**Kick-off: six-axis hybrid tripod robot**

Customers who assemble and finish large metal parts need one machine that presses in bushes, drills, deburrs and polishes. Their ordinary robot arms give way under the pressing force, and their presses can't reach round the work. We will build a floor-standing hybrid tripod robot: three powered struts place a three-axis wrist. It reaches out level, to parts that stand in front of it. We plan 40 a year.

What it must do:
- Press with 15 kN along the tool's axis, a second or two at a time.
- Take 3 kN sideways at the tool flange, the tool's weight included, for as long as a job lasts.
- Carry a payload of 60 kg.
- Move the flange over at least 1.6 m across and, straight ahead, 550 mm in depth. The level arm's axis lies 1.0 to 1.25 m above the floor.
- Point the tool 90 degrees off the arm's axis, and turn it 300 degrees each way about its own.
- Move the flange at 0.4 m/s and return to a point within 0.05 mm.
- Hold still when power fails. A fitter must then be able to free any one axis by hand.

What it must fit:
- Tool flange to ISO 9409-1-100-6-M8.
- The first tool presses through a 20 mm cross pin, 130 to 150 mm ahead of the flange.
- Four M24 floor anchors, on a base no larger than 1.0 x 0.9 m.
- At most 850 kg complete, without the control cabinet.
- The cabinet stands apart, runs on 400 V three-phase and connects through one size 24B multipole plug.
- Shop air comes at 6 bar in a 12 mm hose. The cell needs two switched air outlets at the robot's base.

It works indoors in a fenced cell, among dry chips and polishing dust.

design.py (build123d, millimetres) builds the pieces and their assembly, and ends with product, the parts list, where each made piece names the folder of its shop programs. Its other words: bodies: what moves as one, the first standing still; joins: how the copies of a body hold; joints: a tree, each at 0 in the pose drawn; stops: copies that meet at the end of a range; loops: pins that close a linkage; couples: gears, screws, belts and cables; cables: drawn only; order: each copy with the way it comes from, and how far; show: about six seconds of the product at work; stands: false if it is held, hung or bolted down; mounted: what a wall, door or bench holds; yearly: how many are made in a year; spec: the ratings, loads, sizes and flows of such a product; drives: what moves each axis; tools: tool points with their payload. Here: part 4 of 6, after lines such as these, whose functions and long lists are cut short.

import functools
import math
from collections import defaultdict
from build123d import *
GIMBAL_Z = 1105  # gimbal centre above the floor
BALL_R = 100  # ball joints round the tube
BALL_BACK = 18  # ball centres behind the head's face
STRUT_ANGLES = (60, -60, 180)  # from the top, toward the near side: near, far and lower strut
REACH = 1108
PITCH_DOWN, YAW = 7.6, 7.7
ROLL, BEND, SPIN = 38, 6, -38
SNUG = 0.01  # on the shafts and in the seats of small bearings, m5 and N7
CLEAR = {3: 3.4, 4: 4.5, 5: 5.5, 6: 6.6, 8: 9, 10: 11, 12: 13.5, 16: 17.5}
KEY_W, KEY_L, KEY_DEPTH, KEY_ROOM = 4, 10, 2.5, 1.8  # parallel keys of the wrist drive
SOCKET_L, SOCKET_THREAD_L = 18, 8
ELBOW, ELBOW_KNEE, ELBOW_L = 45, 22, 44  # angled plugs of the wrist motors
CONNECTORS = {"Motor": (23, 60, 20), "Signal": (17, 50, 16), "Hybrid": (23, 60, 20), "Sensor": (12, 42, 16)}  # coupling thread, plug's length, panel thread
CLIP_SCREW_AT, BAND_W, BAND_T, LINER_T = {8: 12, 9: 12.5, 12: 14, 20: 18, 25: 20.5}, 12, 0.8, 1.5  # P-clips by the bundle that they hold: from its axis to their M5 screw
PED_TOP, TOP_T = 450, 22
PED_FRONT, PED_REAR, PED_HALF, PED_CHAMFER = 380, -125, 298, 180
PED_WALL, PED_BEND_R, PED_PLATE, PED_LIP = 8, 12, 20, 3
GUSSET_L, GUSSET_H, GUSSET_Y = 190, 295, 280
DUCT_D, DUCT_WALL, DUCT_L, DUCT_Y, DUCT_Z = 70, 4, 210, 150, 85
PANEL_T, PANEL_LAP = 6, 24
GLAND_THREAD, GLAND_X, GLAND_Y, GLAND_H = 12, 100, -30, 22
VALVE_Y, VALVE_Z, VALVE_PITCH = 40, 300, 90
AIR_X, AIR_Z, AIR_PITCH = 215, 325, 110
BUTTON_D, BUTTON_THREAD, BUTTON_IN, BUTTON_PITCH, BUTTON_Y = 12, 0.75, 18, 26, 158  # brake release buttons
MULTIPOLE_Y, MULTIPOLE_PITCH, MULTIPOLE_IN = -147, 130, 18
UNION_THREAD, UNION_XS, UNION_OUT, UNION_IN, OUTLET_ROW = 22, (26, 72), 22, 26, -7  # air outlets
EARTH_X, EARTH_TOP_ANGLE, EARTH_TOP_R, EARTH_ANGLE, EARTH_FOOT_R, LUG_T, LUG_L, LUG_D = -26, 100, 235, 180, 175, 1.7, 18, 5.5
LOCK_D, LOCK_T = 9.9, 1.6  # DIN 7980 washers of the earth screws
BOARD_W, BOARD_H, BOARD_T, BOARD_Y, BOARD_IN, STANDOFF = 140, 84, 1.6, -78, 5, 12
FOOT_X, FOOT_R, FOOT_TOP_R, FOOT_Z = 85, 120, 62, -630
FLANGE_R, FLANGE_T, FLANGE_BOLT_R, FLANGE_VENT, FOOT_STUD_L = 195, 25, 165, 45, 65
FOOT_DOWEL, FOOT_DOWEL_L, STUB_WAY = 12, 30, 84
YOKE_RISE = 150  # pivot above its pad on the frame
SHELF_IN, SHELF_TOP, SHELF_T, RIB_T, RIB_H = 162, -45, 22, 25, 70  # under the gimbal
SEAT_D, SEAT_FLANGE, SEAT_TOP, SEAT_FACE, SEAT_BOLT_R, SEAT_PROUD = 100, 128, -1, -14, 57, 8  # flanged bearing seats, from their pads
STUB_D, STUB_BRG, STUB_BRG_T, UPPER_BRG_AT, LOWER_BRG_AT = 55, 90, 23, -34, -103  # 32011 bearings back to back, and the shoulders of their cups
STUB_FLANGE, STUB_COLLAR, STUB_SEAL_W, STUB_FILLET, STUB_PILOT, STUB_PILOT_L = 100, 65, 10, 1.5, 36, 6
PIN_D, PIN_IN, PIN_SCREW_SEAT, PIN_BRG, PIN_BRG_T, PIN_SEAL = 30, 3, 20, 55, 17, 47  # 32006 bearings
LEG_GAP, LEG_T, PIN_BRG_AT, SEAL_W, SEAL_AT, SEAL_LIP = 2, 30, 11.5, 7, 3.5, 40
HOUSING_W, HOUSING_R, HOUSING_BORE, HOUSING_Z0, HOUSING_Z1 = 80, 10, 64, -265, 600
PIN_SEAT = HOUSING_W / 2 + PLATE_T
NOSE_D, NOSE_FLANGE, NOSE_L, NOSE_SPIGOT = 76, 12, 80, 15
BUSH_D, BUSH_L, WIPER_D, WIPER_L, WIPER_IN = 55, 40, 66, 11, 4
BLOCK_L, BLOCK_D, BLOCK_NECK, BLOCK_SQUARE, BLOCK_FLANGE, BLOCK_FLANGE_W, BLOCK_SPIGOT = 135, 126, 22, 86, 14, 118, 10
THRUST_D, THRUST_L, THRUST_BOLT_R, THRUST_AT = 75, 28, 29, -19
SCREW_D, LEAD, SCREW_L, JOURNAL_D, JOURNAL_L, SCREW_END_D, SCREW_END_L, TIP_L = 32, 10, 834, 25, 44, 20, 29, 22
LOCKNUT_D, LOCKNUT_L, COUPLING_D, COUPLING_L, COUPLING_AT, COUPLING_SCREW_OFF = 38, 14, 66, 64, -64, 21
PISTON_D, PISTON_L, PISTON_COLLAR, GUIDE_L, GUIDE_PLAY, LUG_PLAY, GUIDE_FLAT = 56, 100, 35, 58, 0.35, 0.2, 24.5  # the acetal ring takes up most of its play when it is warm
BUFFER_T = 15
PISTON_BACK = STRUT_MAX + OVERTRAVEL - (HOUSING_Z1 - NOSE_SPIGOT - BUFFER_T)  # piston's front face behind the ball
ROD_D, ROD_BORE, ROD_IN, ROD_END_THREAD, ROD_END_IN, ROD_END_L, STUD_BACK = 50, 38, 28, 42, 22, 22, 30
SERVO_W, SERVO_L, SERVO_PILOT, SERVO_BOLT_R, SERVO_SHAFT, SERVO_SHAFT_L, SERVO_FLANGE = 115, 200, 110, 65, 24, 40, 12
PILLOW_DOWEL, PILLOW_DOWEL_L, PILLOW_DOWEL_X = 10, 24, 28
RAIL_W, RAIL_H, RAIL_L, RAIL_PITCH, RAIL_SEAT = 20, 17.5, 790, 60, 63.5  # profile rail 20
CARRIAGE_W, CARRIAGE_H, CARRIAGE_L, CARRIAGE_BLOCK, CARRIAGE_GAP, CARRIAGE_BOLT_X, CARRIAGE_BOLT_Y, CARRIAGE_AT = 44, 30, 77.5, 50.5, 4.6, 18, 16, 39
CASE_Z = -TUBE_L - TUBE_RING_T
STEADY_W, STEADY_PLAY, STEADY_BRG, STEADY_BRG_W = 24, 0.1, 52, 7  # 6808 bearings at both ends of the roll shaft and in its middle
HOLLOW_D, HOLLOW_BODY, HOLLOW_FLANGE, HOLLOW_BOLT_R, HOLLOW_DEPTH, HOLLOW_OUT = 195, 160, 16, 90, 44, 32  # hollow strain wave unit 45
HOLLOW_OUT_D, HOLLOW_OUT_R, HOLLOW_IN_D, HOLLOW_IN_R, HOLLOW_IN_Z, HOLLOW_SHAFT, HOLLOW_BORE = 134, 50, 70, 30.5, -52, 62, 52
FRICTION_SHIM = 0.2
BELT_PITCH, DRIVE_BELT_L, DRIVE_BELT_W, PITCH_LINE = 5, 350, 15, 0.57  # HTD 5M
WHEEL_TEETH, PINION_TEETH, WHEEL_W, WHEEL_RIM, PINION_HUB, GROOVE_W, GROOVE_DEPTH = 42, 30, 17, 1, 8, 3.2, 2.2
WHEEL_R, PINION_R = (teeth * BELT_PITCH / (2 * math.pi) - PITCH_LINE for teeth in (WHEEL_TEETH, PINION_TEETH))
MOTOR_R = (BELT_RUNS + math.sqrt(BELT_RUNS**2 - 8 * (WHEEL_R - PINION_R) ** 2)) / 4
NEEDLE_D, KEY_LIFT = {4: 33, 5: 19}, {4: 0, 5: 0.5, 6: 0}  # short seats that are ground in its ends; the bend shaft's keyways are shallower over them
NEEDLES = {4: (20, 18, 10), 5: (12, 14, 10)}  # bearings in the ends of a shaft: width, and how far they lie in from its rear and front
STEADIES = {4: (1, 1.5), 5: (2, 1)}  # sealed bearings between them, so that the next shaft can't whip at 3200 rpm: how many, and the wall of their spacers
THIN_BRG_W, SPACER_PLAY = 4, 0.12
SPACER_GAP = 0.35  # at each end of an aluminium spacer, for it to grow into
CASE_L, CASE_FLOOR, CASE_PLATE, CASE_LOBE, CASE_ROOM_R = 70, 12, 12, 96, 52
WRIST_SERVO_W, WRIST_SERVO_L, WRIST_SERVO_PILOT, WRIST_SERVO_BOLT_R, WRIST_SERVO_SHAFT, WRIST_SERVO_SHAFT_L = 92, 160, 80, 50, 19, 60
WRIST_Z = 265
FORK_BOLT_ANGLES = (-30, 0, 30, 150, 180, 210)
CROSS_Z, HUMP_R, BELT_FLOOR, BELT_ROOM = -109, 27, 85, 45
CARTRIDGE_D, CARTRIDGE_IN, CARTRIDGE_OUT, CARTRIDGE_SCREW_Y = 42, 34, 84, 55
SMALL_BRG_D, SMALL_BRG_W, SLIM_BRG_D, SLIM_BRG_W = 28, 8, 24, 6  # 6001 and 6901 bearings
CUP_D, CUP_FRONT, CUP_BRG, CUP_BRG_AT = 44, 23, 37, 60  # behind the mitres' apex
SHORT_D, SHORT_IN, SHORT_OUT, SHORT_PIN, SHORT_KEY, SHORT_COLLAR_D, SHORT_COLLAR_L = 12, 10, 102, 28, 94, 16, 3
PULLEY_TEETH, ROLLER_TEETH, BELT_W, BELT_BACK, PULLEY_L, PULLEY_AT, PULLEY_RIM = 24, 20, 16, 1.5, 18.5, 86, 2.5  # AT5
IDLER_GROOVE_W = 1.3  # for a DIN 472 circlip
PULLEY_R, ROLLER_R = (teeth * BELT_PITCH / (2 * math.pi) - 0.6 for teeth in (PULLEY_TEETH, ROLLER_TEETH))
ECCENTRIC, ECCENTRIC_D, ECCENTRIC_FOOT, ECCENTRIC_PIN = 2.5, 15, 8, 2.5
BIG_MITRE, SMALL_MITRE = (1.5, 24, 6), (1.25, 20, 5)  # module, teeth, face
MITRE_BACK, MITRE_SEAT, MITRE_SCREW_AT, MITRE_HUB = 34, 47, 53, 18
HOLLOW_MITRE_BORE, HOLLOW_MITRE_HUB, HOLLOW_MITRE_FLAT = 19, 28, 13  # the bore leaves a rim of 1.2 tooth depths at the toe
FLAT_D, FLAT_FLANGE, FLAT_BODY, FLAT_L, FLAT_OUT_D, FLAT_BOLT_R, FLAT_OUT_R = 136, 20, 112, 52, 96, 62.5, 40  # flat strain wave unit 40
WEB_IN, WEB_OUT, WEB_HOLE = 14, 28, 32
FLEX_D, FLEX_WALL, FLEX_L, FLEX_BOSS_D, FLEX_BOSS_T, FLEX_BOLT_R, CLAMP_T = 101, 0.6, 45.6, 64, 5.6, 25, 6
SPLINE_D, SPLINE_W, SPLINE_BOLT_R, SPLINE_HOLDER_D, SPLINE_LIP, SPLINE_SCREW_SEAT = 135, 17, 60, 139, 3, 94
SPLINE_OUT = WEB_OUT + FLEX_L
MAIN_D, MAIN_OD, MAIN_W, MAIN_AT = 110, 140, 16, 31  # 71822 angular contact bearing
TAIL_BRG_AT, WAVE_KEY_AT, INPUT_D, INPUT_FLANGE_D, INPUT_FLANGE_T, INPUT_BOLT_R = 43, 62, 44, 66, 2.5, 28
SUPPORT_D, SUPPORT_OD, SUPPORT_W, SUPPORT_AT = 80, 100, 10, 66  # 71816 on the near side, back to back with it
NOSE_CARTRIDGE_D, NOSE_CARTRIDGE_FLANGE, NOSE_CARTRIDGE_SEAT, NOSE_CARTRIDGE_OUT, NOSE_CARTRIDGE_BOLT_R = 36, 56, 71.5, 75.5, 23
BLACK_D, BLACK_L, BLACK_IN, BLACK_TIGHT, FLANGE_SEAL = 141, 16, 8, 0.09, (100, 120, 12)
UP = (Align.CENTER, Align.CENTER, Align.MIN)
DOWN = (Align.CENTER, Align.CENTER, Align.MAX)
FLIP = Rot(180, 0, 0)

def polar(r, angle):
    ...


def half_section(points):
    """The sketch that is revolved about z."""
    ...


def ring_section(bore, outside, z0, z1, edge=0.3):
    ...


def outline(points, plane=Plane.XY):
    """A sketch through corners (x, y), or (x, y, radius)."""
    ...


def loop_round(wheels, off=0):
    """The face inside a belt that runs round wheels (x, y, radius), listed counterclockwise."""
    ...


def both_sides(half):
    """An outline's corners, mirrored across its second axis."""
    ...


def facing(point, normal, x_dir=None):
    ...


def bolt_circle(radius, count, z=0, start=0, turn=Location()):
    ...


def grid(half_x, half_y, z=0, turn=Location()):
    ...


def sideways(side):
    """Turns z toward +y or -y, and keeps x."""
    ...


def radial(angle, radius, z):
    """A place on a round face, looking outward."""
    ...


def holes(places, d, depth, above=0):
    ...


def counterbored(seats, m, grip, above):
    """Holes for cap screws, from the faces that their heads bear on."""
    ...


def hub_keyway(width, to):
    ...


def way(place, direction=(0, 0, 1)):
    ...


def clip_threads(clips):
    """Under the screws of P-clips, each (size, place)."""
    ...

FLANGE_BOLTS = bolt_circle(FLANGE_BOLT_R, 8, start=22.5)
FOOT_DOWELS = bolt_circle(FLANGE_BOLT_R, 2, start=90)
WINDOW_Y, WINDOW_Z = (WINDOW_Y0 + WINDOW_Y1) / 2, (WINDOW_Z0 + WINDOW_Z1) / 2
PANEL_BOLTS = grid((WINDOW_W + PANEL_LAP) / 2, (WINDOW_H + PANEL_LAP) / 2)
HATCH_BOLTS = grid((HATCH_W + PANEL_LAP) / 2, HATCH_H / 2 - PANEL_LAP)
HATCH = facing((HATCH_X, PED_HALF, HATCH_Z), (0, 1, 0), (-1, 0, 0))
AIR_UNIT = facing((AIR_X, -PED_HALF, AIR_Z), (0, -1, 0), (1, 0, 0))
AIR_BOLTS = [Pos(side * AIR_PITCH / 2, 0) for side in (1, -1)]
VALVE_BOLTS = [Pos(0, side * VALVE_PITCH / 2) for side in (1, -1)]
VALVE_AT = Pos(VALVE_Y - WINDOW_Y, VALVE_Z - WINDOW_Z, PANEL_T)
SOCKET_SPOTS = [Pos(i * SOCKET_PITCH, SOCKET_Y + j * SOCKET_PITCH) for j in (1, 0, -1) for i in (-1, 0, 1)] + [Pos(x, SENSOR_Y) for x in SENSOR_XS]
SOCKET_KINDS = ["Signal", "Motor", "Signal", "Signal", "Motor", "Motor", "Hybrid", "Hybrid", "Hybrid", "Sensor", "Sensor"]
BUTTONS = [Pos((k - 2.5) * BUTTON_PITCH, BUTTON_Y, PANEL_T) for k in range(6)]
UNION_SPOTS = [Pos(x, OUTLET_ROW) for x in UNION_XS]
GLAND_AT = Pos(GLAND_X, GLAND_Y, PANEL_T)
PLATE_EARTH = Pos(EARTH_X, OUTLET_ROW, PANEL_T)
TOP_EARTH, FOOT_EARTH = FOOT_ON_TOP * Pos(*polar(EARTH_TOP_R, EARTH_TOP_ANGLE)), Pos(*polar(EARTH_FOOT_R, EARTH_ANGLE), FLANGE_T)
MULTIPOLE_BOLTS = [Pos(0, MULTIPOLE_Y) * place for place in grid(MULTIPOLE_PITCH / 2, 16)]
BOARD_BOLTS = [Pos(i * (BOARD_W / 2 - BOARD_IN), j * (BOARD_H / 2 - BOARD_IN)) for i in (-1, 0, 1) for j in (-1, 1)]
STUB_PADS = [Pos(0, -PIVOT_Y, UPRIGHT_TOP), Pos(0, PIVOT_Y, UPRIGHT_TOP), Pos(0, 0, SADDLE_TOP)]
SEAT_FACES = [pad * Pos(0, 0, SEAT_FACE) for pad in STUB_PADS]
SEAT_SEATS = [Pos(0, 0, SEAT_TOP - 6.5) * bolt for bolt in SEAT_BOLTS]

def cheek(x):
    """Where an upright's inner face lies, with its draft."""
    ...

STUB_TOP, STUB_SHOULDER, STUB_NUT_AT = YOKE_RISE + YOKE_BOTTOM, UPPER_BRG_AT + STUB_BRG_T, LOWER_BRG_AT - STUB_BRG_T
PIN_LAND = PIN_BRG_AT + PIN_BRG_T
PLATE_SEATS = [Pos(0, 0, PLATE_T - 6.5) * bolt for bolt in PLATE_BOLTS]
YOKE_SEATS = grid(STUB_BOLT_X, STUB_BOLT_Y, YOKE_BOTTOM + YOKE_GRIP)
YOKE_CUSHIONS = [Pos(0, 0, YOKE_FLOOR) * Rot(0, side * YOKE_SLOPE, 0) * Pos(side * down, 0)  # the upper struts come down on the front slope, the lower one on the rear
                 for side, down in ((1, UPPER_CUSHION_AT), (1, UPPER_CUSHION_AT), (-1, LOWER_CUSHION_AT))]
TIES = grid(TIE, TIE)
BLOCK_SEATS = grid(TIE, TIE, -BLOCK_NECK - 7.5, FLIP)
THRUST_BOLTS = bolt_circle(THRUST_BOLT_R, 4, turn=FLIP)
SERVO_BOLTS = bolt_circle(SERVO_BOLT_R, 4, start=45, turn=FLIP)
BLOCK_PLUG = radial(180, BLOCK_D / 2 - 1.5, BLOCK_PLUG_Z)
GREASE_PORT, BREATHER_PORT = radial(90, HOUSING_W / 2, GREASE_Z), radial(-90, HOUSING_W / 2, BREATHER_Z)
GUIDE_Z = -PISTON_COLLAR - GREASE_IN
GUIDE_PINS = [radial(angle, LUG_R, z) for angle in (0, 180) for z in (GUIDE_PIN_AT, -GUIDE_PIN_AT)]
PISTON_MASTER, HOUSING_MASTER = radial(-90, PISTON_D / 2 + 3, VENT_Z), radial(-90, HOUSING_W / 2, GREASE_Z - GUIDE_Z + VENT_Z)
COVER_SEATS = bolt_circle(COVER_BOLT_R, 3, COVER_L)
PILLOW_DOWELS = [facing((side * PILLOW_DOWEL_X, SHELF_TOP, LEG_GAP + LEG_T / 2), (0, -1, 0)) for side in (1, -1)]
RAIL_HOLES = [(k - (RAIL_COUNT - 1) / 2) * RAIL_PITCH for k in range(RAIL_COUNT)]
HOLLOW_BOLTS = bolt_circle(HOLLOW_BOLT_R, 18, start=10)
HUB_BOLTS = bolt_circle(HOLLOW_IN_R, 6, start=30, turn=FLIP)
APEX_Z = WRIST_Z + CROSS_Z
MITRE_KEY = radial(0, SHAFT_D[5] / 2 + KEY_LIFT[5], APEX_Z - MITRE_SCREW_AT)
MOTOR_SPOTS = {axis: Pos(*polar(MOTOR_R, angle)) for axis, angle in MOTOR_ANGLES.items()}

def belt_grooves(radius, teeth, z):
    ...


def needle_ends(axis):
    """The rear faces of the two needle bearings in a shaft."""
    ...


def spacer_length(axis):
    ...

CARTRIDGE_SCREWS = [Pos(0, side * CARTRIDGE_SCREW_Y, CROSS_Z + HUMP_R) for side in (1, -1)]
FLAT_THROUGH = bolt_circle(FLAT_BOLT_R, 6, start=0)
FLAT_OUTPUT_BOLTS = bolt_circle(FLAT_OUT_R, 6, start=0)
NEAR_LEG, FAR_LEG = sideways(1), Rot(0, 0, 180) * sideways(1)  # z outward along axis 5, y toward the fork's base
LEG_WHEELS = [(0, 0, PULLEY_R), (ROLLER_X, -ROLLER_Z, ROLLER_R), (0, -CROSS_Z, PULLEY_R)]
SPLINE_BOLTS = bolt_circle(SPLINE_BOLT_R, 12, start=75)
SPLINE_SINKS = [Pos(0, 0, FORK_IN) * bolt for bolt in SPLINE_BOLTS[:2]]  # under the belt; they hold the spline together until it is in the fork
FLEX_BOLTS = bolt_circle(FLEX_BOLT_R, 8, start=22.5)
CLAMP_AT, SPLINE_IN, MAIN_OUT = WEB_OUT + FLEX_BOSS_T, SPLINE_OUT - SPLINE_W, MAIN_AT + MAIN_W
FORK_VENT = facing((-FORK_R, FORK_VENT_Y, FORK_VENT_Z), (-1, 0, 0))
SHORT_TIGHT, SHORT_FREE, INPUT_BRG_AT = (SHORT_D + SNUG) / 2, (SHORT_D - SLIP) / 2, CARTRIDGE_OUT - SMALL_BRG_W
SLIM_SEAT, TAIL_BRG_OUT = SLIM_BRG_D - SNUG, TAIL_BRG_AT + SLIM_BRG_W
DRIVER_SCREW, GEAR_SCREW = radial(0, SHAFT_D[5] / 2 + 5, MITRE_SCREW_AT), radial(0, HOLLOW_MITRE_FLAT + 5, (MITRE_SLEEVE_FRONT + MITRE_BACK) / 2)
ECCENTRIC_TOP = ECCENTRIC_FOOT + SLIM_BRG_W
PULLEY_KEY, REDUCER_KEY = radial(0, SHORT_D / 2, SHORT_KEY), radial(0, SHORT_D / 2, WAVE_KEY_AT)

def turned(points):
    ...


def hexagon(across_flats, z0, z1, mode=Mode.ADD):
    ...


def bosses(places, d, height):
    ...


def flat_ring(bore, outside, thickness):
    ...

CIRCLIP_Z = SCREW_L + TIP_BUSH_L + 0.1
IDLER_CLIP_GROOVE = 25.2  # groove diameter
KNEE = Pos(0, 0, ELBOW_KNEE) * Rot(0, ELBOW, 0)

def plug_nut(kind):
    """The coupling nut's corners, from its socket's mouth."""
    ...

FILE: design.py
def plug_tail(kind, length):
    r = CONNECTORS[kind][0] / 2
    return [(r + 1, length - 12, 2), (r - 2, length - 12), (r - 2, length, 2), (0, length)]


@functools.cache
def make_plug(kind):
    return turned(plug_nut(kind) + plug_tail(kind, CONNECTORS[kind][1]))


@functools.cache
def make_elbow_plug():
    r = CONNECTORS["Hybrid"][0] / 2 + 1
    with BuildPart() as plug:
        revolve(half_section(plug_nut("Hybrid") + [(r, ELBOW_KNEE), (0, ELBOW_KNEE)]), Axis.Z)
        with Locations(KNEE):
            Sphere(r + 1)
            add(turned([(0, 0), (r, 0), *plug_tail("Hybrid", ELBOW_L)]))
    return plug.part


# ---------------------------------------------------------------- rails
CARRIAGE_THREADS = grid(CARRIAGE_BOLT_X, CARRIAGE_BOLT_Y, CARRIAGE_H)
RAIL_SEATS = [Pos(x, 0, RAIL_H - 8.5) for x in RAIL_HOLES]


def rail_section(play=0):
    half, waist, top = RAIL_W / 2 + play, 7.3 + play, RAIL_H + play
    return outline(both_sides([(half, 0), (half, 8), (waist, 10), (waist, 12), (half, 14 - play), (half, top - 1), (half - 1, top)]), Plane.YZ)


@functools.cache
def make_rail():
    with BuildPart() as rail:
        extrude(rail_section(), RAIL_L / 2, both=True)
        holes(RAIL_SEATS, 6, RAIL_H)
        holes(RAIL_SEATS, 9.5, 0, above=9)
    return rail.part


@functools.cache
def make_carriage():
    with BuildPart() as carriage:
        with Locations((0, 0, CARRIAGE_GAP)):
            Box(CARRIAGE_BLOCK, CARRIAGE_W, CARRIAGE_H - CARRIAGE_GAP, align=UP)
            chamfer(carriage.edges().filter_by(Axis.X).group_by(Axis.Z)[-1], 0.6)
            Box(CARRIAGE_L, CARRIAGE_W - 1.5, CARRIAGE_H - CARRIAGE_GAP - 1.5, align=UP)
        extrude(rail_section(0.04), CARRIAGE_L, both=True, mode=Mode.SUBTRACT)
        holes(CARRIAGE_THREADS, 5, 6)
    return carriage.part


# ---------------------------------------------------------------- reducers, gears and belts
HOLLOW_OUT_THREADS = bolt_circle(HOLLOW_OUT_R, 12, HOLLOW_OUT)
HOLLOW_IN_THREADS = [Pos(0, 0, HOLLOW_IN_Z) * bolt for bolt in HUB_BOLTS]
FLAT_OUTPUT_THREADS = [Pos(0, 0, FLAT_L) * bolt for bolt in FLAT_OUTPUT_BOLTS]
PINION_SCREW = radial(0, 18, -WHEEL_W - WHEEL_RIM - PINION_HUB / 2)
PULLEY_SCREW = radial(180, SHORT_D, SHORT_KEY)  # in a tooth gap
FORK_THREADS = [Pos(*polar(HOLLOW_OUT_R, angle), FRICTION_SHIM) for angle in FORK_BOLT_ANGLES]


@functools.cache
def make_hollow_housing():
    r, top = HOLLOW_BODY / 2, HOLLOW_OUT - 4
    with BuildPart() as housing:
        revolve(half_section([(HOLLOW_IN_D / 2 + 0.1, -HOLLOW_DEPTH), (r, -HOLLOW_DEPTH, 1), (r, 0), (HOLLOW_D / 2, 0, 0.5), (HOLLOW_D / 2, HOLLOW_FLANGE, 0.5), (r, HOLLOW_FLANGE), (r, top, 1),
                              (HOLLOW_OUT_D / 2 + 0.1, top), (HOLLOW_OUT_D / 2 + 0.1, 4), (HOLLOW_IN_D / 2 + 0.1, 4)]), Axis.Z)
        holes([Pos(0, 0, HOLLOW_FLANGE) * bolt for bolt in HOLLOW_BOLTS], CLEAR[6], HOLLOW_FLANGE)
    return housing.part


@functools.cache
def make_hollow_output():
    with BuildPart() as output:
        revolve(half_section(ring_section(HOLLOW_SHAFT + 0.2, HOLLOW_OUT_D, 4.1, HOLLOW_OUT, 0.5)), Axis.Z)
        holes(HOLLOW_OUT_THREADS, 8, 12)
    return output.part


@functools.cache
def make_hollow_input():
    with BuildPart() as shaft:
        revolve(half_section([(HOLLOW_BORE / 2, HOLLOW_IN_Z), (HOLLOW_IN_D / 2, HOLLOW_IN_Z, 0.5), (HOLLOW_IN_D / 2, 3.9), (HOLLOW_SHAFT / 2, 3.9), (HOLLOW_SHAFT / 2, HOLLOW_OUT - 1), (HOLLOW_BORE / 2, HOLLOW_OUT - 1)]), Axis.Z)
        holes(HOLLOW_IN_THREADS, 4, 8)
    return shaft.part


@functools.cache
def make_friction_shim():
    with BuildPart() as shim:
        add(flat_ring(HOLLOW_SHAFT + 2, HOLLOW_OUT_D - 1, FRICTION_SHIM))
        holes(FORK_THREADS, CLEAR[8], FRICTION_SHIM)
    return shim.part


@functools.cache
def make_flat_housing():
    with BuildPart() as housing:
        revolve(half_section([(18.1, 0), (FLAT_D / 2, 0, 0.8), (FLAT_D / 2, FLAT_FLANGE, 0.5), (FLAT_BODY / 2, FLAT_FLANGE), (FLAT_BODY / 2, FLAT_L - 4, 1), (FLAT_OUT_D / 2 + 0.1, FLAT_L - 4),
                              (FLAT_OUT_D / 2 + 0.1, 30), (18.1, 30)]), Axis.Z)
        holes([Pos(0, 0, FLAT_FLANGE) * bolt for bolt in FLAT_THROUGH], CLEAR[6], FLAT_FLANGE)
    return housing.part


@functools.cache
def make_flat_output():
    with BuildPart() as output:
        revolve(half_section([(0, 30.1), (FLAT_OUT_D / 2, 30.1, 0.5), (FLAT_OUT_D / 2, FLAT_L, 0.5), (0, FLAT_L)]), Axis.Z)
        holes(FLAT_OUTPUT_THREADS, 8, 13)
    return output.part


@functools.cache
def make_flat_input():
    with BuildPart() as hub:
        revolve(half_section(ring_section(SHORT_D, 36, 0.5, 29.9, 0.5)), Axis.Z)
        hub_keyway(KEY_W, SHORT_D / 2 + KEY_ROOM)
    return hub.part


def make_circular_spline():
    with BuildPart() as spline:
        revolve(half_section(ring_section(FLEX_D + 0.2, SPLINE_D, SPLINE_IN, SPLINE_OUT, 0.4)), Axis.Z)
        holes([Pos(0, 0, SPLINE_OUT) * bolt for bolt in SPLINE_BOLTS], CLEAR[6], SPLINE_W)
    return spline.part


def make_flexspline():
    r, floor, rim = FLEX_D / 2, CLAMP_AT - FLEX_WALL, SPLINE_OUT - 0.6
    with BuildPart() as cup:
        revolve(half_section([(WEB_HOLE / 2, WEB_OUT), (FLEX_BOSS_D / 2, WEB_OUT), (FLEX_BOSS_D / 2, floor), (r, floor), (r, rim), (r - FLEX_WALL, rim), (r - FLEX_WALL, CLAMP_AT), (WEB_HOLE / 2, CLAMP_AT)]), Axis.Z)
        holes([Pos(0, 0, CLAMP_AT) * bolt for bolt in FLEX_BOLTS], CLEAR[10], FLEX_BOSS_T)
    return cup.part


def make_wave_generator():
    r, inner, outer = FLEX_D / 2 - FLEX_WALL - 0.1, SPLINE_IN + 1.4, INPUT_BRG_AT - SHORT_COLLAR_L - 0.1
    with BuildPart() as plug:
        revolve(half_section([(SHORT_D / 2, TAIL_BRG_OUT + 0.1), (7.5, TAIL_BRG_OUT + 0.1), (7.5, TAIL_BRG_OUT + 2), (15, TAIL_BRG_OUT + 2, 0.5), (15, inner), (r, inner, 0.8), (r, outer, 0.8),
                              (36, outer), (36, outer - 7), (15, outer - 7), (15, outer), (SHORT_D / 2, outer, 0.5)]), Axis.Z)
        hub_keyway(KEY_W, SHORT_D / 2 + KEY_ROOM)
    return plug.part


def tooth_half_angle(radius, module, teeth, backlash):
    """Half an involute tooth's angle at a radius, at 20 degrees pressure angle."""
    pitch, pressure = module * teeth / 2, math.radians(20)
    local = math.acos(min(1, pitch * math.cos(pressure) / radius))
    return math.degrees(math.pi / (2 * teeth) - backlash / (2 * pitch) + math.tan(pressure) - pressure - math.tan(local) + local)


def mitre(size, hub):
    """A straight bevel gear, from its cone's apex; hub: the corners behind its teeth."""
    module, teeth, face = size
    r, slant = module * teeth / 2, math.sqrt(0.5)
    virtual, toe = teeth / slant, 1 - face * slant / r
    flank = [(radius, tooth_half_angle(radius, module, virtual, 0.08)) for radius in (module * (virtual / 2 + height) for height in (-1.5, -0.6, 0.2, 1))]
    corners = [polar(radius, -half) for radius, half in flank] + [polar(radius, half) for radius, half in flank[::-1]]
    heel = [Vector(x * slant, y, 2 * r - x * slant) for x, y in corners]
    with BuildPart() as tooth:
        loft([Face(Wire.make_polygon([point * share for point in heel])) for share in (toe, 1)], ruled=True)
    root = Vector(r - 1.25 * module * slant, r + 1.25 * module * slant)
    front, back, bore = root * (toe - 0.005), root * 1.005, hub[-1][0]
    with BuildPart() as gear:
        revolve(half_section([(bore, front.X + front.Y - bore), (front.X, front.Y), (back.X, back.Y), *hub]), Axis.Z)
        with PolarLocations(0, teeth):
            add(tooth.part)
    return gear.part


def pinned_mitre(size, hub_from):
    r = MITRE_HUB / 2
    with BuildPart() as gear:
        add(mitre(size, [(r, hub_from), (r, MITRE_BACK - 1), (7.2, MITRE_BACK - 1), (7.2, MITRE_BACK), (SHORT_D / 2, MITRE_BACK)]))
        holes([radial(0, r, SHORT_PIN)], 3, MITRE_HUB)
    return gear.part


@functools.cache
def make_small_mitre():
    return pinned_mitre(SMALL_MITRE, 16.2)


@functools.cache
def make_big_mitre():
    return pinned_mitre(BIG_MITRE, 26)


@functools.cache
def make_hollow_mitre():
    r, land = HOLLOW_MITRE_HUB / 2, 10.5  # its back holds the outer rings of the two bearings only
    with BuildPart() as gear:
        add(mitre(BIG_MITRE, [(r, 22), (r, MITRE_BACK, 0.5), (land, MITRE_BACK), (HOLLOW_MITRE_BORE / 2, MITRE_BACK - 1)]))
        with Locations((HOLLOW_MITRE_FLAT, 0, GEAR_SCREW.position.Z)):  # flat for the set screw
            Box(r, 2 * r, 5, align=(Align.MIN, Align.CENTER, Align.CENTER), mode=Mode.SUBTRACT)
    return gear.part


def tooth_gaps(radius, teeth, z):
    with BuildSketch(Plane.XY.offset(z)) as gaps:
        with PolarLocations(radius, teeth):
            Polygon((0.3, 1.9), (-1.1, 1.3), (-1.1, -1.3), (0.3, -1.9), align=None)
    return gaps.sketch


def leg_pulley(flanged):
    """Its outer end is open, so that the belt slides on."""
    end, start = PULLEY_AT + PULLEY_L, PULLEY_AT + 1.5 * flanged
    flange = [(PULLEY_R + PULLEY_RIM, PULLEY_AT), (PULLEY_R + PULLEY_RIM, start)] if flanged else []
    with BuildPart() as pulley:
        revolve(half_section([(SHORT_D / 2, CARTRIDGE_OUT), (7.8, CARTRIDGE_OUT), (7.8, PULLEY_AT), *flange, (PULLEY_R, start), (PULLEY_R, end, 1), (SHORT_D / 2, end)]), Axis.Z)
        extrude(tooth_gaps(PULLEY_R, PULLEY_TEETH, start), PULLEY_L, mode=Mode.SUBTRACT)
        hub_keyway(KEY_W, SHORT_D / 2 + KEY_ROOM)
        holes([PULLEY_SCREW], 4, SHORT_D, above=PULLEY_R)
    return pulley.part


@functools.cache
def make_belt_idler():
    """From the belt way's floor; its one flange is outward. Its bearing lies under the belt's middle, between a shoulder and a circlip."""
    start, end, rim, seat, groove = 1.5, PULLEY_L + 1, ROLLER_R + PULLEY_RIM, (SLIM_BRG_D - SNUG) / 2, IDLER_CLIP_GROOVE / 2
    with BuildPart() as idler:
        revolve(half_section([(seat, start, 0.3), (ROLLER_R, start, 0.8), (ROLLER_R, end), (rim, end), (rim, end + 1.5), (10, end + 1.5), (10, ECCENTRIC_TOP), (seat, ECCENTRIC_TOP),
                              (seat, ECCENTRIC_FOOT), (groove, ECCENTRIC_FOOT), (groove, ECCENTRIC_FOOT - IDLER_GROOVE_W), (seat, ECCENTRIC_FOOT - IDLER_GROOVE_W)]), Axis.Z)
        extrude(tooth_gaps(ROLLER_R, ROLLER_TEETH, 0), end, mode=Mode.SUBTRACT)
    return idler.part


@functools.cache
def make_flanged_pulley():
    return leg_pulley(True)


@functools.cache
def make_plain_pulley():
    return leg_pulley(False)


@functools.cache
def make_motor_pulley():
    bore, hub = WRIST_SERVO_SHAFT / 2, -WHEEL_W - WHEEL_RIM
    with BuildPart() as pulley:
        revolve(half_section([(bore, 0, 0.3), (PINION_R, 0, 1), (PINION_R, -WHEEL_W), (PINION_R + 3, -WHEEL_W), (PINION_R + 3, hub), (18, hub), (18, hub - PINION_HUB, 0.3), (bore, hub - PINION_HUB, 0.3)]), Axis.Z)
        extrude(belt_grooves(PINION_R, PINION_TEETH, 0), -WHEEL_W, mode=Mode.SUBTRACT)
        hub_keyway(6, bore + 2.8)
        holes([PINION_SCREW], 4, 8)
    return pulley.part


def belt(wheels, back, width):
    with BuildPart() as loop:
        extrude(loop_round(wheels, back), width / 2, both=True)
        extrude(loop_round(wheels), width, both=True, mode=Mode.SUBTRACT)
    return loop.part


@functools.cache
def make_drive_belt():
    return belt([(0, 0, WHEEL_R), (MOTOR_R, 0, PINION_R)], 1.7, DRIVE_BELT_W)


@functools.cache
def make_leg_belt():
    return belt(LEG_WHEELS, BELT_BACK, BELT_W)


# ---------------------------------------------------------------- pedestal fittings
AIR_BLOCK, AIR_DEPTH, VALVE_H, COIL_END = (88, 72), 70, 44, 76
AIR_PORTS = [facing((side * (AIR_PITCH + AIR_BLOCK[0]) / 2, 0, AIR_DEPTH / 2), (side, 0, 0)) for side in (1, -1)]
VALVE_PORTS = [Pos(0, y, VALVE_H) for y in (-26, 0, 26)]
FITTING_L, BOWL_THREAD = 16, 30
BOWL_SEATS = [Pos(0, -AIR_BLOCK[1] / 2, AIR_DEPTH / 2) * bolt * sideways(-1) for bolt in AIR_BOLTS]
KNOB_SEAT = Pos(-AIR_PITCH / 2, AIR_BLOCK[1] / 2, AIR_DEPTH / 2) * sideways(1)
GAUGE_SEAT, GAUGE_D, GAUGE_THREAD = Pos(-AIR_PITCH / 2, -21, AIR_DEPTH), 27, 10


@functools.cache
def make_air_unit():
    with BuildPart() as unit:
        with BuildSketch():
            with Locations(*AIR_BOLTS):
                RectangleRounded(*AIR_BLOCK, 8)
        extrude(amount=AIR_DEPTH)
        chamfer(unit.faces().group_by(Axis.Z)[-1].edges(), 5)
        with Locations((0, 0, AIR_DEPTH / 2)):
            Box(AIR_PITCH, 50, 50)
        bosses(AIR_PORTS, 22, FITTING_L)
        holes([*BOWL_SEATS, KNOB_SEAT], BOWL_THREAD, 12)
        holes([GAUGE_SEAT], GAUGE_THREAD, 9)
        counterbored([Pos(0, 0, 8) * bolt for bolt in AIR_BOLTS], 6, 8, AIR_DEPTH)
    return unit.part


@functools.cache
def make_air_bowl():
    return turned([(0, -10), (BOWL_THREAD / 2, -10, 1), (BOWL_THREAD / 2, 0), (25, 0), (25, 80, 10), (7, 80), (7, 92), (0, 92)])


@functools.cache
def make_air_knob():
    return turned([(0, -10), (BOWL_THREAD / 2, -10, 1), (BOWL_THREAD / 2, 0), (22, 0), (20, 40, 4), (0, 40)])


def make_air_gauge():
    r = GAUGE_D / 2
    return turned([(0, -7), (GAUGE_THREAD / 2, -7, 0.6), (GAUGE_THREAD / 2, 0), (7, 0), (7, 5), (r, 5, 1), (r, 18, 0.6), (r - 2, 18), (r - 2, 17), (0, 17)])


@functools.cache
def make_valve():
    with BuildPart() as valve:
        Box(40, VALVE_PITCH + 16, 6, align=UP)
        Box(40, VALVE_PITCH - 14, VALVE_H, align=UP)
        with Locations((20, 0, VALVE_H / 2)):  # coil
            Box(COIL_END - 20, 36, 32, align=(Align.MIN, Align.CENTER, Align.CENTER))
        bosses(VALVE_PORTS, 20, FITTING_L)
        holes([Pos(0, 0, 6) * bolt for bolt in VALVE_BOLTS], CLEAR[5], 6)
    return valve.part


@functools.cache
def make_valve_gland():
    with BuildPart() as gland:
        revolve(half_section([(2.5, -8), (GLAND_THREAD / 2, -8, 0.5), (GLAND_THREAD / 2, 5.5), (8.4, 5.5), (8.4, 17), (6, GLAND_H), (2.5, GLAND_H)]), Axis.Z)
        hexagon(15, 0, 3.5)
        holes([Pos(0, 0, 4)], 5, 5)
    return gland.part


@functools.cache
def make_air_union():
    with BuildPart() as union:
        revolve(half_section([(0, -UNION_IN), (9.5, -UNION_IN), (9.5, -18), (UNION_THREAD / 2, -18, 0.6), (UNION_THREAD / 2, 0), (10.5, 0), (10.5, UNION_OUT, 1), (0, UNION_OUT)]), Axis.Z)
        hexagon(26, 0, 6)
        holes([Pos(0, 0, UNION_OUT)], 12, UNION_OUT + UNION_IN)
    return union.part


@functools.cache
def make_air_plug():
    return turned([(3.6, 0), (8.5, 0, 1), (8.5, 22, 1), (6, 22), (6, 32), (4.7, 33), (4.7, 36), (6, 37), (5, 43), (3.6, 43)])


@functools.cache
def make_duct_bush():
    bore = DUCT_D / 2 - DUCT_WALL
    return turned([(bore - 3, -12, 1), (bore + 0.4, -12, 1), (bore + 0.4, 0), (DUCT_D / 2, 0), (DUCT_D / 2, 4, 1.5), (bore - 3, 4, 1.5)])


@functools.cache
def make_lock_washer():
    with BuildPart() as washer:
        Cylinder(LOCK_D / 2, LOCK_T, align=UP)
        Cylinder(LOCK_D / 2 - LOCK_T, 3 * LOCK_T, mode=Mode.SUBTRACT)
        with Locations(Location((LOCK_D / 2, 0, LOCK_T / 2), (30, 0, 0))):  # the slanting split
            Box(LOCK_D / 2, 0.12 * LOCK_T + 0.1, 4 * LOCK_T, mode=Mode.SUBTRACT)
    return washer.part


@functools.cache
def make_earth_lug():
    with BuildPart() as lug:
        with BuildSketch():
            with Locations((3, 0)):
                SlotOverall(16, 10)
            Circle(3.2, mode=Mode.SUBTRACT)
        extrude(amount=LUG_T)
        with BuildSketch(Plane.YZ.offset(LUG_L)):
            with Locations((0, LUG_D / 2 + 0.1)):
                Circle(LUG_D / 2)
                Circle(1.9, mode=Mode.SUBTRACT)
        extrude(amount=-10)
    return lug.part


@functools.cache
def make_panel_socket(kind):
    d, _, tail = CONNECTORS[kind]
    with BuildPart() as socket:
        revolve(half_section([(0, -8), (tail / 2, -8, 0.6), (tail / 2, 0), (d / 2, 0), (d / 2, SOCKET_L, 0.5), (0, SOCKET_L)]), Axis.Z)
        hexagon(max(d + 2, tail + 3), 0, 4)
    return socket.part


@functools.cache
def make_release_button():
    with BuildPart() as button:
        revolve(half_section([(0, -BUTTON_IN), (5, -BUTTON_IN), (5, -12), (BUTTON_D / 2, -12), (BUTTON_D / 2, 0), (7, 0), (7, 1.5, 0.8), (4.5, 1.5), (4.5, 1.8), (0, 1.8)]), Axis.Z)
    return button.part


@functools.cache
def make_multipole_socket():
    with BuildPart() as socket:
        Box(MULTIPOLE_PITCH + 12, 45, 5, align=UP)
        Box(MULTIPOLE_PITCH - 14, 43, 28, align=UP)
        Box(MULTIPOLE_PITCH - 24, 34, MULTIPOLE_IN, align=DOWN)
        with Locations((0, 0, 28)):
            Box(MULTIPOLE_PITCH - 22, 35, 14, align=DOWN, mode=Mode.SUBTRACT)
        holes([Pos(0, -MULTIPOLE_Y, 5) * bolt for bolt in MULTIPOLE_BOLTS], CLEAR[4], 5)
    return socket.part


@functools.cache
def make_standoff():
    with BuildPart() as standoff:
        hexagon(5.5, 0, STANDOFF)
        Cylinder(1.5, 6, align=DOWN)
        holes([Pos(0, 0, STANDOFF)], 3, 7)
    return standoff.part


# ================================================================ where the links stand
GIMBAL = Pos(0, 0, GIMBAL_Z)
RING = GIMBAL * Rot(0, PITCH_DOWN, 0) * facing((0, 0, 0), (1, 0, 0), (0, 0, 1))
SLEEVE = RING * Rot(YAW, 0, 0)
TUBE = SLEEVE * Pos(0, 0, REACH)

CASE = TUBE * Pos(0, 0, CASE_Z)
FORK = TUBE * Pos(0, 0, WRIST_Z) * Rot(0, 0, ROLL)
BENT = FORK * Rot(0, BEND, 0)
TOOL = BENT * Rot(0, 0, SPIN)
APEX = FORK * Pos(0, 0, CROSS_Z)
PIVOTS = [GIMBAL * pad * Pos(0, 0, YOKE_RISE) for pad in STUB_PADS]
BALLS = [TUBE * Pos(*polar(BALL_R, angle), -BALL_BACK) for angle in STRUT_ANGLES]
SPANS = [ball.position - pivot.position for pivot, ball in zip(PIVOTS, BALLS)]
YOKES = [pivot * Rot(0, 0, math.degrees(math.atan2(span.Y, span.X))) for pivot, span in zip(PIVOTS, SPANS)]
STRUTS = [facing(pivot.position, span, span.cross(Vector(0, 0, 1)).cross(span)) for pivot, span in zip(PIVOTS, SPANS)]
SERVOS = [strut * Pos(0, 0, HOUSING_Z0 - BLOCK_L) for strut in STRUTS]
WRIST_SERVOS = {axis: CASE * motor * Pos(0, 0, -CASE_L - CASE_PLATE) for axis, motor in MOTOR_SPOTS.items()}
FRONT = facing((PED_FRONT - PED_WALL, 0, 0), (1, 0, 0), (0, 1, 0))
PANEL = FRONT * Pos(WINDOW_Y, WINDOW_Z, PED_WALL)
BOARD = HATCH * Pos(0, BOARD_Y, -STANDOFF) * FLIP
PLATE_PLUGS = [HATCH * place * Pos(0, 0, PANEL_T + SOCKET_L) for place in SOCKET_SPOTS]
UNIONS = [HATCH * place * Pos(0, 0, PANEL_T) for place in UNION_SPOTS]
DUCT_MOUTH = FRONT * Pos(DUCT_Y, DUCT_Z, PED_WALL + DUCT_L)
AIR_PLUG = facing((-380, -480, 8.5), (-1, 0, 0))
EARTH_LUGS = [HATCH * PLATE_EARTH * Pos(0, 0, -PANEL_T) * FLIP * Rot(0, 0, 180), HATCH * PLATE_EARTH * Rot(0, 0, 180),  # both faces of the connector plate
              Pos(0, 0, PED_TOP - TOP_T) * TOP_EARTH * Rot(0, 0, 20), Pos(0, 0, PED_TOP - TOP_T + LUG_T) * TOP_EARTH * Rot(0, 0, EARTH_TOP_ANGLE),  # pedestal
              Pos(FOOT_X, 0, PED_TOP) * FOOT_EARTH * Rot(0, 0, EARTH_ANGLE - 45)]  # frame
BEARINGS = {"6001": (12, SMALL_BRG_D, SMALL_BRG_W), "6901": (12, SLIM_BRG_D, SLIM_BRG_W), "6701": (12, 18, THIN_BRG_W), "6705": (25, 32, THIN_BRG_W), "6805": (25, CUP_BRG, 7), "6808": (40, STEADY_BRG, STEADY_BRG_W),
            "71816": (SUPPORT_D, SUPPORT_OD, SUPPORT_W), "71822": (MAIN_D, MAIN_OD, MAIN_W), "32006": (PIN_D, PIN_BRG, PIN_BRG_T), "32011": (STUB_D, STUB_BRG, STUB_BRG_T), "TA1212": (12, NEEDLE_D[5], 12), "TA2520": (25, NEEDLE_D[4], 20)}
SEALS = {"Pin seal": (PIN_D, PIN_SEAL, SEAL_W), "Stub seal": (STUB_COLLAR, STUB_BRG, STUB_SEAL_W), "Flange seal": FLANGE_SEAL}
PANEL_SOCKETS = {"Motor": "Bulkhead socket", "Signal": "Signal socket", "Hybrid": "Hybrid socket", "Sensor": "Sensor socket"}

# ================================================================ copies, and the order in which they go in
# Taper rollers, mitre gears and ball screws are greased; the wrist covers and the motor plate go on with flange sealant
PLACES, BODIES, JOINS = defaultdict(list), defaultdict(list, frame=[]), []


def put(piece, place, body="frame", **joins):
    """One more copy; each keyword is a kind of join, with the copy or copies that it is joined to."""
    PLACES[piece].append(place)
    copy = f"{piece}-{len(PLACES[piece])}"
    BODIES[body].append(copy)
    for kind, others in joins.items():
        JOINS.extend([copy, other, kind] for other in listed(others))
    return copy


def listed(copies):
    return [copies] if isinstance(copies, str) else list(copies)


def last(piece):
    return f"{piece}-{len(PLACES[piece])}"


def first(copies):
    return [{"put": listed(copies)}]


def step(copies, side, travel):
    """The copies come from where the side's z points."""
    return [{"put": listed(copies), "from": way(side), "travel": travel}]


def group(name, steps, side, travel):
    return [{"group": name, "steps": steps}] + step("@" + name, side, travel)


def fit(piece, places, body, travel, turn=Location(), **joins):
    """Copies that each come in along their own z, turned by turn."""
    ways = defaultdict(list)
    for place in places if isinstance(places, list) else [places]:
        ways[tuple(round(v, 5) + 0.0 for v in way(place * turn))].append(put(piece, place, body, **joins))
    return [{"put": copies, "from": list(direction), "travel": travel} for direction, copies in ways.items()]


def screws(m, length, base, seats, body="frame", depth=20):
    return fit(f"Screw M{m}x{length}", [base * seat for seat in seats], body, length + depth)


def bearing(size, place, outer_body, inner_body, housing=None, shaft=None):
    return [put(f"Bearing {size} outer", place, outer_body, press=housing or []), put(f"Bearing {size} inner", place, inner_body, press=shaft or [])]


def key(place, body, along=20):
    """Along its shaft, then down into the keyway."""
    return [{"put": [put("Key", place * Pos(0, 0, -KEY_DEPTH), body)], "path": [[v * far for v in way(place, axis)] for axis, far in (((0, 0, 1), KEY_W), ((1, 0, 0), along))]}]


def trunnion(seat, leg, outer_body, inner_body):
    return (fit("Pin seal", seat * Pos(0, 0, SEAL_AT), outer_body, 40, press=leg)
            + step(bearing("32006", seat * Pos(0, 0, PIN_BRG_AT), outer_body, inner_body, leg), seat, 35))


def trunnion_pins(seats, body, length):
    """Each goes in with its shim, and one screw draws it into its recess; a cap closes it."""
    steps = []
    for seat in seats:
        pin = first(put("Trunnion pin", seat, body)) + fit("Pin shim", seat * Pos(0, 0, PIN_LAND), body, 40, FLIP)
        steps += group(last("Trunnion pin").lower(), pin, seat, 50) + screws(12, length, seat, [Pos(0, 0, PIN_SCREW_SEAT)], body)
        steps += fit("Pin cap", seat * Pos(0, 0, PIN_SCREW_SEAT + 12), body, 10, press=last("Trunnion pin"))
    return steps


def earth_point(lugs, length):
    """Lugs on bare metal, under a screw that does nothing else."""
    washer = lugs[-1] * Pos(0, 0, LUG_T)
    return ([entry for lug in lugs for entry in fit("Earth lug", lug, "frame", 10)] + fit("Lock washer", washer, "frame", 10)
            + screws(6, length, washer, [Pos(0, 0, LOCK_T)]))


def clip_steps(base, clips, body):
    """P-clips, closed round their cables."""
    return [entry for size, place in clips for entry in fit(f"P-clip {size}", base * place, body, 30) + screws(5, 10, base, [clip_threads([(size, place)])[0] * Pos(0, 0, 2 * BAND_T)], body)]


def pedestal_steps():
    up, floor = Location(), put("Floor plate", Location())
    shell = put("Pedestal shell", up, weld=floor)
    front = put("Pedestal front", FRONT, weld=[floor, shell])
    gussets = [put("Gusset", facing((PED_FRONT, side * GUSSET_Y + PED_WALL / 2, PED_PLATE), (0, -1, 0), (1, 0, 0)), weld=[floor, front]) for side in (1, -1)]
    air_unit = [put("Air unit", AIR_UNIT), put("Air knob", AIR_UNIT * KNOB_SEAT), put("Air gauge", AIR_UNIT * GAUGE_SEAT)] + [put("Air bowl", AIR_UNIT * seat) for seat in BOWL_SEATS]
    plate_face = HATCH * Pos(0, 0, PANEL_T)
    connectors = (first(put("Connector plate", HATCH)) + step([put(PANEL_SOCKETS[kind], plate_face * place) for place, kind in zip(SOCKET_SPOTS, SOCKET_KINDS)], HATCH, 20)
                  + fit("Release button", [HATCH * place for place in BUTTONS], "frame", 30)
                  + fit("Cabinet socket", plate_face * Pos(0, MULTIPOLE_Y), "frame", 30) + screws(4, 10, plate_face * Pos(0, 0, 5), MULTIPOLE_BOLTS)
                  + fit("Standoff", [BOARD * Pos(0, 0, -STANDOFF) * bolt for bolt in BOARD_BOLTS], "frame", 15)
                  + fit("Brake board", BOARD, "frame", 20) + screws(3, 6, BOARD * Pos(0, 0, BOARD_T), BOARD_BOLTS)
                  + fit("Air union", UNIONS, "frame", 40) + earth_point(EARTH_LUGS[:1], 20) + fit("Earth lug", EARTH_LUGS[1], "frame", 20)
                  + fit("Lock washer", EARTH_LUGS[1] * Pos(0, 0, LUG_T), "frame", 15) + fit("Earth nut", EARTH_LUGS[1] * Pos(0, 0, LUG_T + LOCK_T), "frame", 15))
    inner_bush = FRONT * Pos(DUCT_Y, DUCT_Z) * FLIP
    return (first(floor) + step(shell, up, 100) + step(front, FRONT, 100) + fit("Pedestal top", Pos(0, 0, PED_TOP - TOP_T), "frame", 50, weld=[shell, front])
            + step(gussets, up, 450) + fit("Duct", FRONT * Pos(DUCT_Y, DUCT_Z, PED_WALL), "frame", 320, weld=front)
            + fit("Duct bush", DUCT_MOUTH, "frame", 120, press="Duct-1")
            + [{"put": [put("Duct bush", inner_bush, press=front)], "path": [[-20, 0, 0], [0, WINDOW_Y - DUCT_Y, WINDOW_Z - DUCT_Z], [400, 0, 0]]}]
            + fit("Valve panel", PANEL, "frame", 320) + screws(6, 12, PANEL * Pos(0, 0, PANEL_T), PANEL_BOLTS)
            + fit("Valve", PANEL * VALVE_AT, "frame", 320) + screws(5, 12, PANEL * VALVE_AT * Pos(0, 0, 6), VALVE_BOLTS) + fit("Valve gland", PANEL * GLAND_AT, "frame", 320)
            + step(air_unit, AIR_UNIT, 120) + screws(6, 16, AIR_UNIT * Pos(0, 0, 8), AIR_BOLTS, depth=AIR_DEPTH)
            + group("connectors", connectors, HATCH, 120) + screws(6, 12, plate_face, HATCH_BOLTS)
            + fit("Foot stud", [Pos(FOOT_X, 0, PED_TOP - TOP_T + FOOT_STUD_L) * bolt for bolt in FLANGE_BOLTS], "frame", 30)
            + fit("Dowel 12x30", [Pos(FOOT_X, 0, PED_TOP - FOOT_DOWEL_L / 2) * dowel for dowel in FOOT_DOWELS], "frame", 25, press="Pedestal top-1"))


def frame_steps():
    frame, foot = put("Frame", GIMBAL), Pos(FOOT_X, 0, PED_TOP)
    steps = first(frame)  # arc welded in a jig and stress relieved; then the sole is ground, and from it and its dowels the shelves; the pads go on last, and are ground with the bores
    for side, shelf in ((-1, Pos(0, 0, SHELF_TOP) * FLIP), (1, Pos(0, 0, SHELF_TOP - SHELF_T))):
        inward, rib = sideways(-side), facing((-side * RIB_T / 2, side * cheek(RIB_T / 2), SHELF_TOP - SHELF_T), (side, 0, 0), (0, -side, 0))
        steps += step(put("Shelf", GIMBAL * shelf, weld=frame), inward, 60) + step(put("Shelf rib", GIMBAL * rib, weld=[frame, last("Shelf")]), inward, 60)
    steps += fit("Foot flange", foot, "frame", 30, FLIP, weld=frame) + fit("Seat pad", [GIMBAL * face for face in SEAT_FACES], "frame", 30, weld=frame)
    steps = group("frame", steps, foot, 60)
    for bolt in FLANGE_BOLTS:
        outward = bolt.position.normalized() * 150
        steps.append({"put": [put("Foot nut", foot * Pos(0, 0, FLANGE_T) * bolt)], "path": [[0, 0, FOOT_STUD_L - TOP_T - FLANGE_T + 1], [round(outward.X), round(outward.Y), 0]]})
    steps += earth_point(EARTH_LUGS[2:4], 12) + earth_point(EARTH_LUGS[4:], 12)
    for n, seat in enumerate(PILLOWS, 1):
        steps += fit("Dowel 10x24", [seat * dowel * FLIP * Pos(0, 0, -PILLOW_DOWEL_L / 2) for dowel in PILLOW_DOWELS], "frame", 20, press=f"Shelf-{3 - n}")
    for n, yoke_place in enumerate(YOKES, 1):
        pad, turned_pad, body = GIMBAL * STUB_PADS[n - 1], yoke_place * Pos(0, 0, -YOKE_RISE), f"yoke {n}"
        seat = put("Stub seat", pad)
        cone, lower = turned_pad * Pos(0, 0, UPPER_BRG_AT), turned_pad * Pos(0, 0, LOWER_BRG_AT) * FLIP
        stub = put("Stub", turned_pad, body)
        spindle = first(stub) + fit("Stub seal", pad * Pos(0, 0, SEAT_TOP) * FLIP, "frame", 150, press=seat) + step(bearing("32011", cone, "frame", body, seat, stub), FLIP, 130)
        cartridge = (first(seat) + group(f"stub {n}", spindle, pad, 150) + step(bearing("32011", lower, "frame", body, seat, stub), FLIP, 50)
                     + fit("Stub nut", turned_pad * Pos(0, 0, STUB_NUT_AT), body, 25, FLIP))
        yoke = first(put("Yoke", yoke_place, body)) + fit("Tilt buffer", yoke_place * YOKE_CUSHIONS[n - 1], body, 20, glue=last("Yoke"))
        for side in (1, -1):
            yoke += trunnion(STRUTS[n - 1] * sideways(side) * Pos(0, 0, PIN_SEAT), last("Yoke"), body, f"strut {n}")
        steps += (group(f"stub seat {n}", cartridge, pad, 150) + screws(6, 20, pad, SEAT_SEATS) + group(f"yoke {n}", yoke, pad, 20)
                  + screws(12, 30, yoke_place, YOKE_SEATS, body, 130))
    return steps


def strut_steps(n):
    strut, servo, length = STRUTS[n - 1], SERVOS[n - 1], SPANS[n - 1].length
    body, rod, screw = f"strut {n}", f"rod {n}", f"screw {n}"
    back = strut * FLIP
    block, nose, piston = strut * Pos(0, 0, HOUSING_Z0), strut * Pos(0, 0, HOUSING_Z1), strut * Pos(0, 0, length - PISTON_BACK)
    shoulder, guide = block * Pos(0, 0, THRUST_AT), piston * Pos(0, 0, GUIDE_Z)
    guided = first(put("Piston", piston, rod)) + fit("Guide ring", guide, rod, 80, FLIP) + fit("Guide pin", [guide * pin * Pos(0, 0, -1) for pin in GUIDE_PINS], rod, 20, press=last("Piston"))
    rear = first(put("Bearing block", block, body)) + fit("Rear buffer", block * Pos(0, 0, BLOCK_SPIGOT), body, 20, glue=last("Bearing block"))
    front = (first(put("Nose cap", nose, body)) + fit("Front buffer", nose * Pos(0, 0, -NOSE_SPIGOT - BUFFER_T), body, 20, FLIP, glue=last("Nose cap"))
             + fit("Rod bush", nose * Pos(0, 0, NOSE_L - WIPER_IN - BUSH_L - 1), body, 60, press=last("Nose cap"))
             + fit("Wiper", nose * Pos(0, 0, NOSE_L - WIPER_IN), body, 20, press=last("Nose cap")))
    motor = [put("Strut motor " + part, servo, screw if part == "rotor" else body) for part in ("case", "stator", "rotor", "brake", "encoder")]
    ball_screw = [put("Ball screw", shoulder, screw), put("Ball nut", piston * Pos(0, 0, -PISTON_L), rod)]
    coupled = first(motor) + fit("Coupling", block * Pos(0, 0, COUPLING_AT), screw, 40, clamp=[motor[2], ball_screw[0]])
    cover = servo * Pos(0, 0, -SERVO_L) * FLIP
    steps = (first(ball_screw) + group(f"piston {n}", guided, strut, 500) + fit("Tip bush", shoulder * Pos(0, 0, SCREW_L), screw, 30)
             + fit("Circlip", shoulder * Pos(0, 0, CIRCLIP_Z), screw, 15, snap=ball_screw[0]) + fit("Rod", piston * Pos(0, 0, -ROD_IN), rod, 400)
             + group(f"block {n}", rear, back, 130)
             + step([put("Thrust bearing outer", shoulder, body), put("Thrust bearing inner", shoulder, screw)], back, 130)
             + screws(6, 40, shoulder * Pos(0, 0, -THRUST_L), THRUST_BOLTS, body, 90) + fit("Locknut", shoulder * Pos(0, 0, -THRUST_L), screw, 100, FLIP)
             + fit("Strut housing", strut, body, 1400) + screws(6, 45, block, BLOCK_SEATS, body, 110)
             + group(f"nose {n}", front, strut, 600) + screws(6, 30, nose * Pos(0, 0, NOSE_FLANGE), TIES, body, 500)
             + fit("Rod end", strut * Pos(0, 0, length - STUD_BACK - ROD_END_L), rod, 30)
             + group(f"strut motor {n}", coupled, back, 90) + screws(8, 25, servo * Pos(0, 0, -SERVO_FLANGE), SERVO_BOLTS, body, 280)
             + fit("Motor cover", cover, body, 100) + screws(5, 12, cover, COVER_SEATS, body)
             + fit("Hole plug", block * BLOCK_PLUG, body, 20, press=last("Bearing block")) + fit("Grease nipple", strut * GREASE_PORT, body, 15)
             + fit("Breather", strut * BREATHER_PORT, body, 15) + fit("Master plug", strut * HOUSING_MASTER, body, 15, press=last("Strut housing")))
    for side in (1, -1):
        plate = strut * sideways(side) * Pos(0, 0, HOUSING_W / 2)
        steps += fit("Trunnion plate", plate, body, 20) + screws(6, 16, plate, PLATE_SEATS, body)
    return group(f"strut {n}", steps, back, round(length) + 150) + trunnion_pins([strut * sideways(side) * Pos(0, 0, PIN_SEAT) for side in (1, -1)], body, 35)


def pinned_gear(gear, place, body, shaft):
    return fit(gear, place, body, 40, FLIP) + fit("Mitre pin", place * radial(0, MITRE_HUB / 2, SHORT_PIN), body, 25, press=shaft)


def keyed_pulley(pulley, place, body):
    return key(place * PULLEY_KEY, body) + fit(pulley, place, body, 30) + fit("Set screw M4x6", place * PULLEY_SCREW, body, 20)


def cross_shaft(holder, holder_place, place, body, gear, pulley):
    """A short shaft in two bearings, between its mitre gear and its pulley."""
    seat = put(holder, holder_place, "fork")
    shaft = first(put("Wrist shaft", place, body)) + pinned_gear(gear, place, body, last("Wrist shaft"))
    inner, outer = (bearing("6001", place * Pos(0, 0, z), "fork", body, seat, last("Wrist shaft")) for z in (CARTRIDGE_IN, CARTRIDGE_OUT - SMALL_BRG_W))
    return (first(seat) + step(inner, place * FLIP, 20) + step(outer, place, 35) + group(body + " shaft", shaft, place * FLIP, 80)
            + keyed_pulley(pulley, place, body))


def lined_shaft(axis, needles, steady):
    """A hollow shaft with the bearings of the next one in it: spacer tubes hold the sealed ones between the two pressed cups."""
    name, bodies, (rear, front) = WRIST_AXES[axis], (f"shaft {axis}", f"shaft {axis + 1}"), needle_ends(axis)
    shaft, z = put(name + " shaft", TUBE, bodies[0]), rear + NEEDLES[axis][0]
    steps = first(shaft) + step(bearing(needles, TUBE * Pos(0, 0, rear), *bodies, shaft), TUBE * FLIP, 45)
    for k in range(STEADIES[axis][0] + 1):
        if k:
            steps += step(bearing(steady, TUBE * Pos(0, 0, z - THIN_BRG_W), *bodies), TUBE, round(front - z) + 50)
        steps += fit(name + " spacer", TUBE * Pos(0, 0, z + SPACER_GAP), bodies[0], round(front - z) + 50)
        z += spacer_length(axis) + 2 * SPACER_GAP + THIN_BRG_W
    return steps + step(bearing(needles, TUBE * Pos(0, 0, front), *bodies, shaft), TUBE, 45)


def fork_steps():
    fork, rear, back = put("Wrist fork", FORK, "fork"), APEX * FLIP, TUBE * FLIP
    lined, middle, inner = lined_shaft(5, "TA1212", "6701"), "Bend shaft-1", put("Spin shaft", TUBE, "shaft 6")
    big, small = TUBE * Pos(0, 0, APEX_Z) * FLIP * Rot(0, 0, 180), TUBE * Pos(0, 0, APEX_Z) * FLIP
    sleeve = put("Mitre sleeve", big, "shaft 5")
    hollow = first(sleeve)
    for z in (MITRE_BACK + SLIM_BRG_W, MITRE_BACK):
        hollow += step(bearing("6901", rear * Pos(0, 0, z), "shaft 5", "shaft 6", sleeve, inner), TUBE, 45)
    hollow += fit("Hollow mitre gear", big, "shaft 5", 20, FLIP, press=sleeve) + fit("Set screw M4x5", big * GEAR_SCREW, "shaft 5", 15)
    cup = put("Bearing cup", rear, "fork")
    pinned = first(inner) + pinned_gear("Small mitre gear", small, "shaft 6", inner)
    hollow += group("spin shaft", pinned, TUBE, 1700)  # on the bench, while a tube can still back the inner rings through the sleeve's open socket
    shafts = (lined + key(TUBE * MITRE_KEY, "shaft 5") + group("mitre set", hollow, TUBE, 1700) + fit("Set screw M4x5", big * DRIVER_SCREW, "shaft 5", 15)
              + step(bearing("6805", rear * Pos(0, 0, CUP_BRG_AT), "fork", "shaft 5", cup, middle), back, 1650) + step(cup, back, 1680))
    steps = first(fork) + group("inner shafts", shafts, back, 80)
    for side, body, gear, (_, teeth, _) in ((-1, "cross 5", "Big mitre gear", BIG_MITRE), (1, "cross 6", "Small mitre gear", SMALL_MITRE)):
        leg, turn = APEX * facing((0, 0, 0), (0, side, 0), (0, 0, -1)), 180 / teeth - 90 - ROLL
        steps += group(body, cross_shaft("Cartridge", leg, leg * Rot(0, 0, turn), body, gear, "Flanged pulley"), leg, 110)
    steps += fit("Breather", FORK * FORK_VENT, "fork", 15)
    return steps + fit("Set screw M6x6", [FORK * place for place in CARTRIDGE_SCREWS], "fork", 180)  # the cartridges slide to set the backlash


def bend_gear_steps(body):
    """The component set goes into the barrel from the far side, flexspline first."""
    held, turning = FORK * FAR_LEG, BENT * FAR_LEG
    main = bearing("71822", held * Pos(0, 0, MAIN_AT), "bend", "fork", body)
    clamp = first(put("Clamp ring", turning, "bend")) + step(bearing("6901", held * Pos(0, 0, TAIL_BRG_AT), "bend", "input 5", last("Clamp ring")), held, 15)
    ring = first(put("Spline ring", held, "fork", press=main[1])) + step(main, held * FLIP, 20)  # pressed on the bench; the barrel is warmed to 80 C, so that the outer ring drops in
    return (group("main bearing", ring, held, 60) + fit("Flexspline", turning, "bend", 60) + group("clamp ring", clamp, held, 70)
            + screws(10, 25, turning * Pos(0, 0, CLAMP_AT + CLAMP_T), FLEX_BOLTS, "bend", 50) + fit("Circular spline", held, "fork", 30) + fit("Wave generator", held, "input 5", 40)
            + fit("Spline plate", held, "fork", 20) + fit("Countersunk screw M6x30", [held * sink for sink in SPLINE_SINKS], "fork", 45))


def spin_input_steps(place):
    """The input shaft of axis 6 in its two bearings, between its collar and its gear."""
    holder, shaft = put("Nose cartridge", BENT, "bend"), put("Nose shaft", place, "input 6")
    inner, outer = (bearing("6001", place * Pos(0, 0, z), "bend", "input 6", holder, shaft) for z in (CARTRIDGE_IN, NOSE_CARTRIDGE_OUT - SMALL_BRG_W))
    return (first(holder) + step(inner, place * FLIP, 20) + step(outer, place, 20) + step(shaft, place, 80)
            + pinned_gear("Small mitre gear", place, "input 6", shaft) + key(place * PULLEY_KEY, "input 6"))


def bend_input_steps(place):
    """The input shaft of axis 5 with the bearing that takes its belt's pull and the wave generator's outward thrust; its tail runs in the clamp ring, whose bearing takes the inward thrust."""
    holder, shaft = put("Input flange", place, "fork"), put("Reducer shaft", place, "input 5")
    return (first(holder) + step(bearing("6001", place * Pos(0, 0, INPUT_BRG_AT), "fork", "input 5", holder, shaft), place * FLIP, 20) + step(shaft, place * FLIP, 50)
            + key(place * REDUCER_KEY, "input 5", -30) + keyed_pulley("Plain pulley", place, "input 5"))
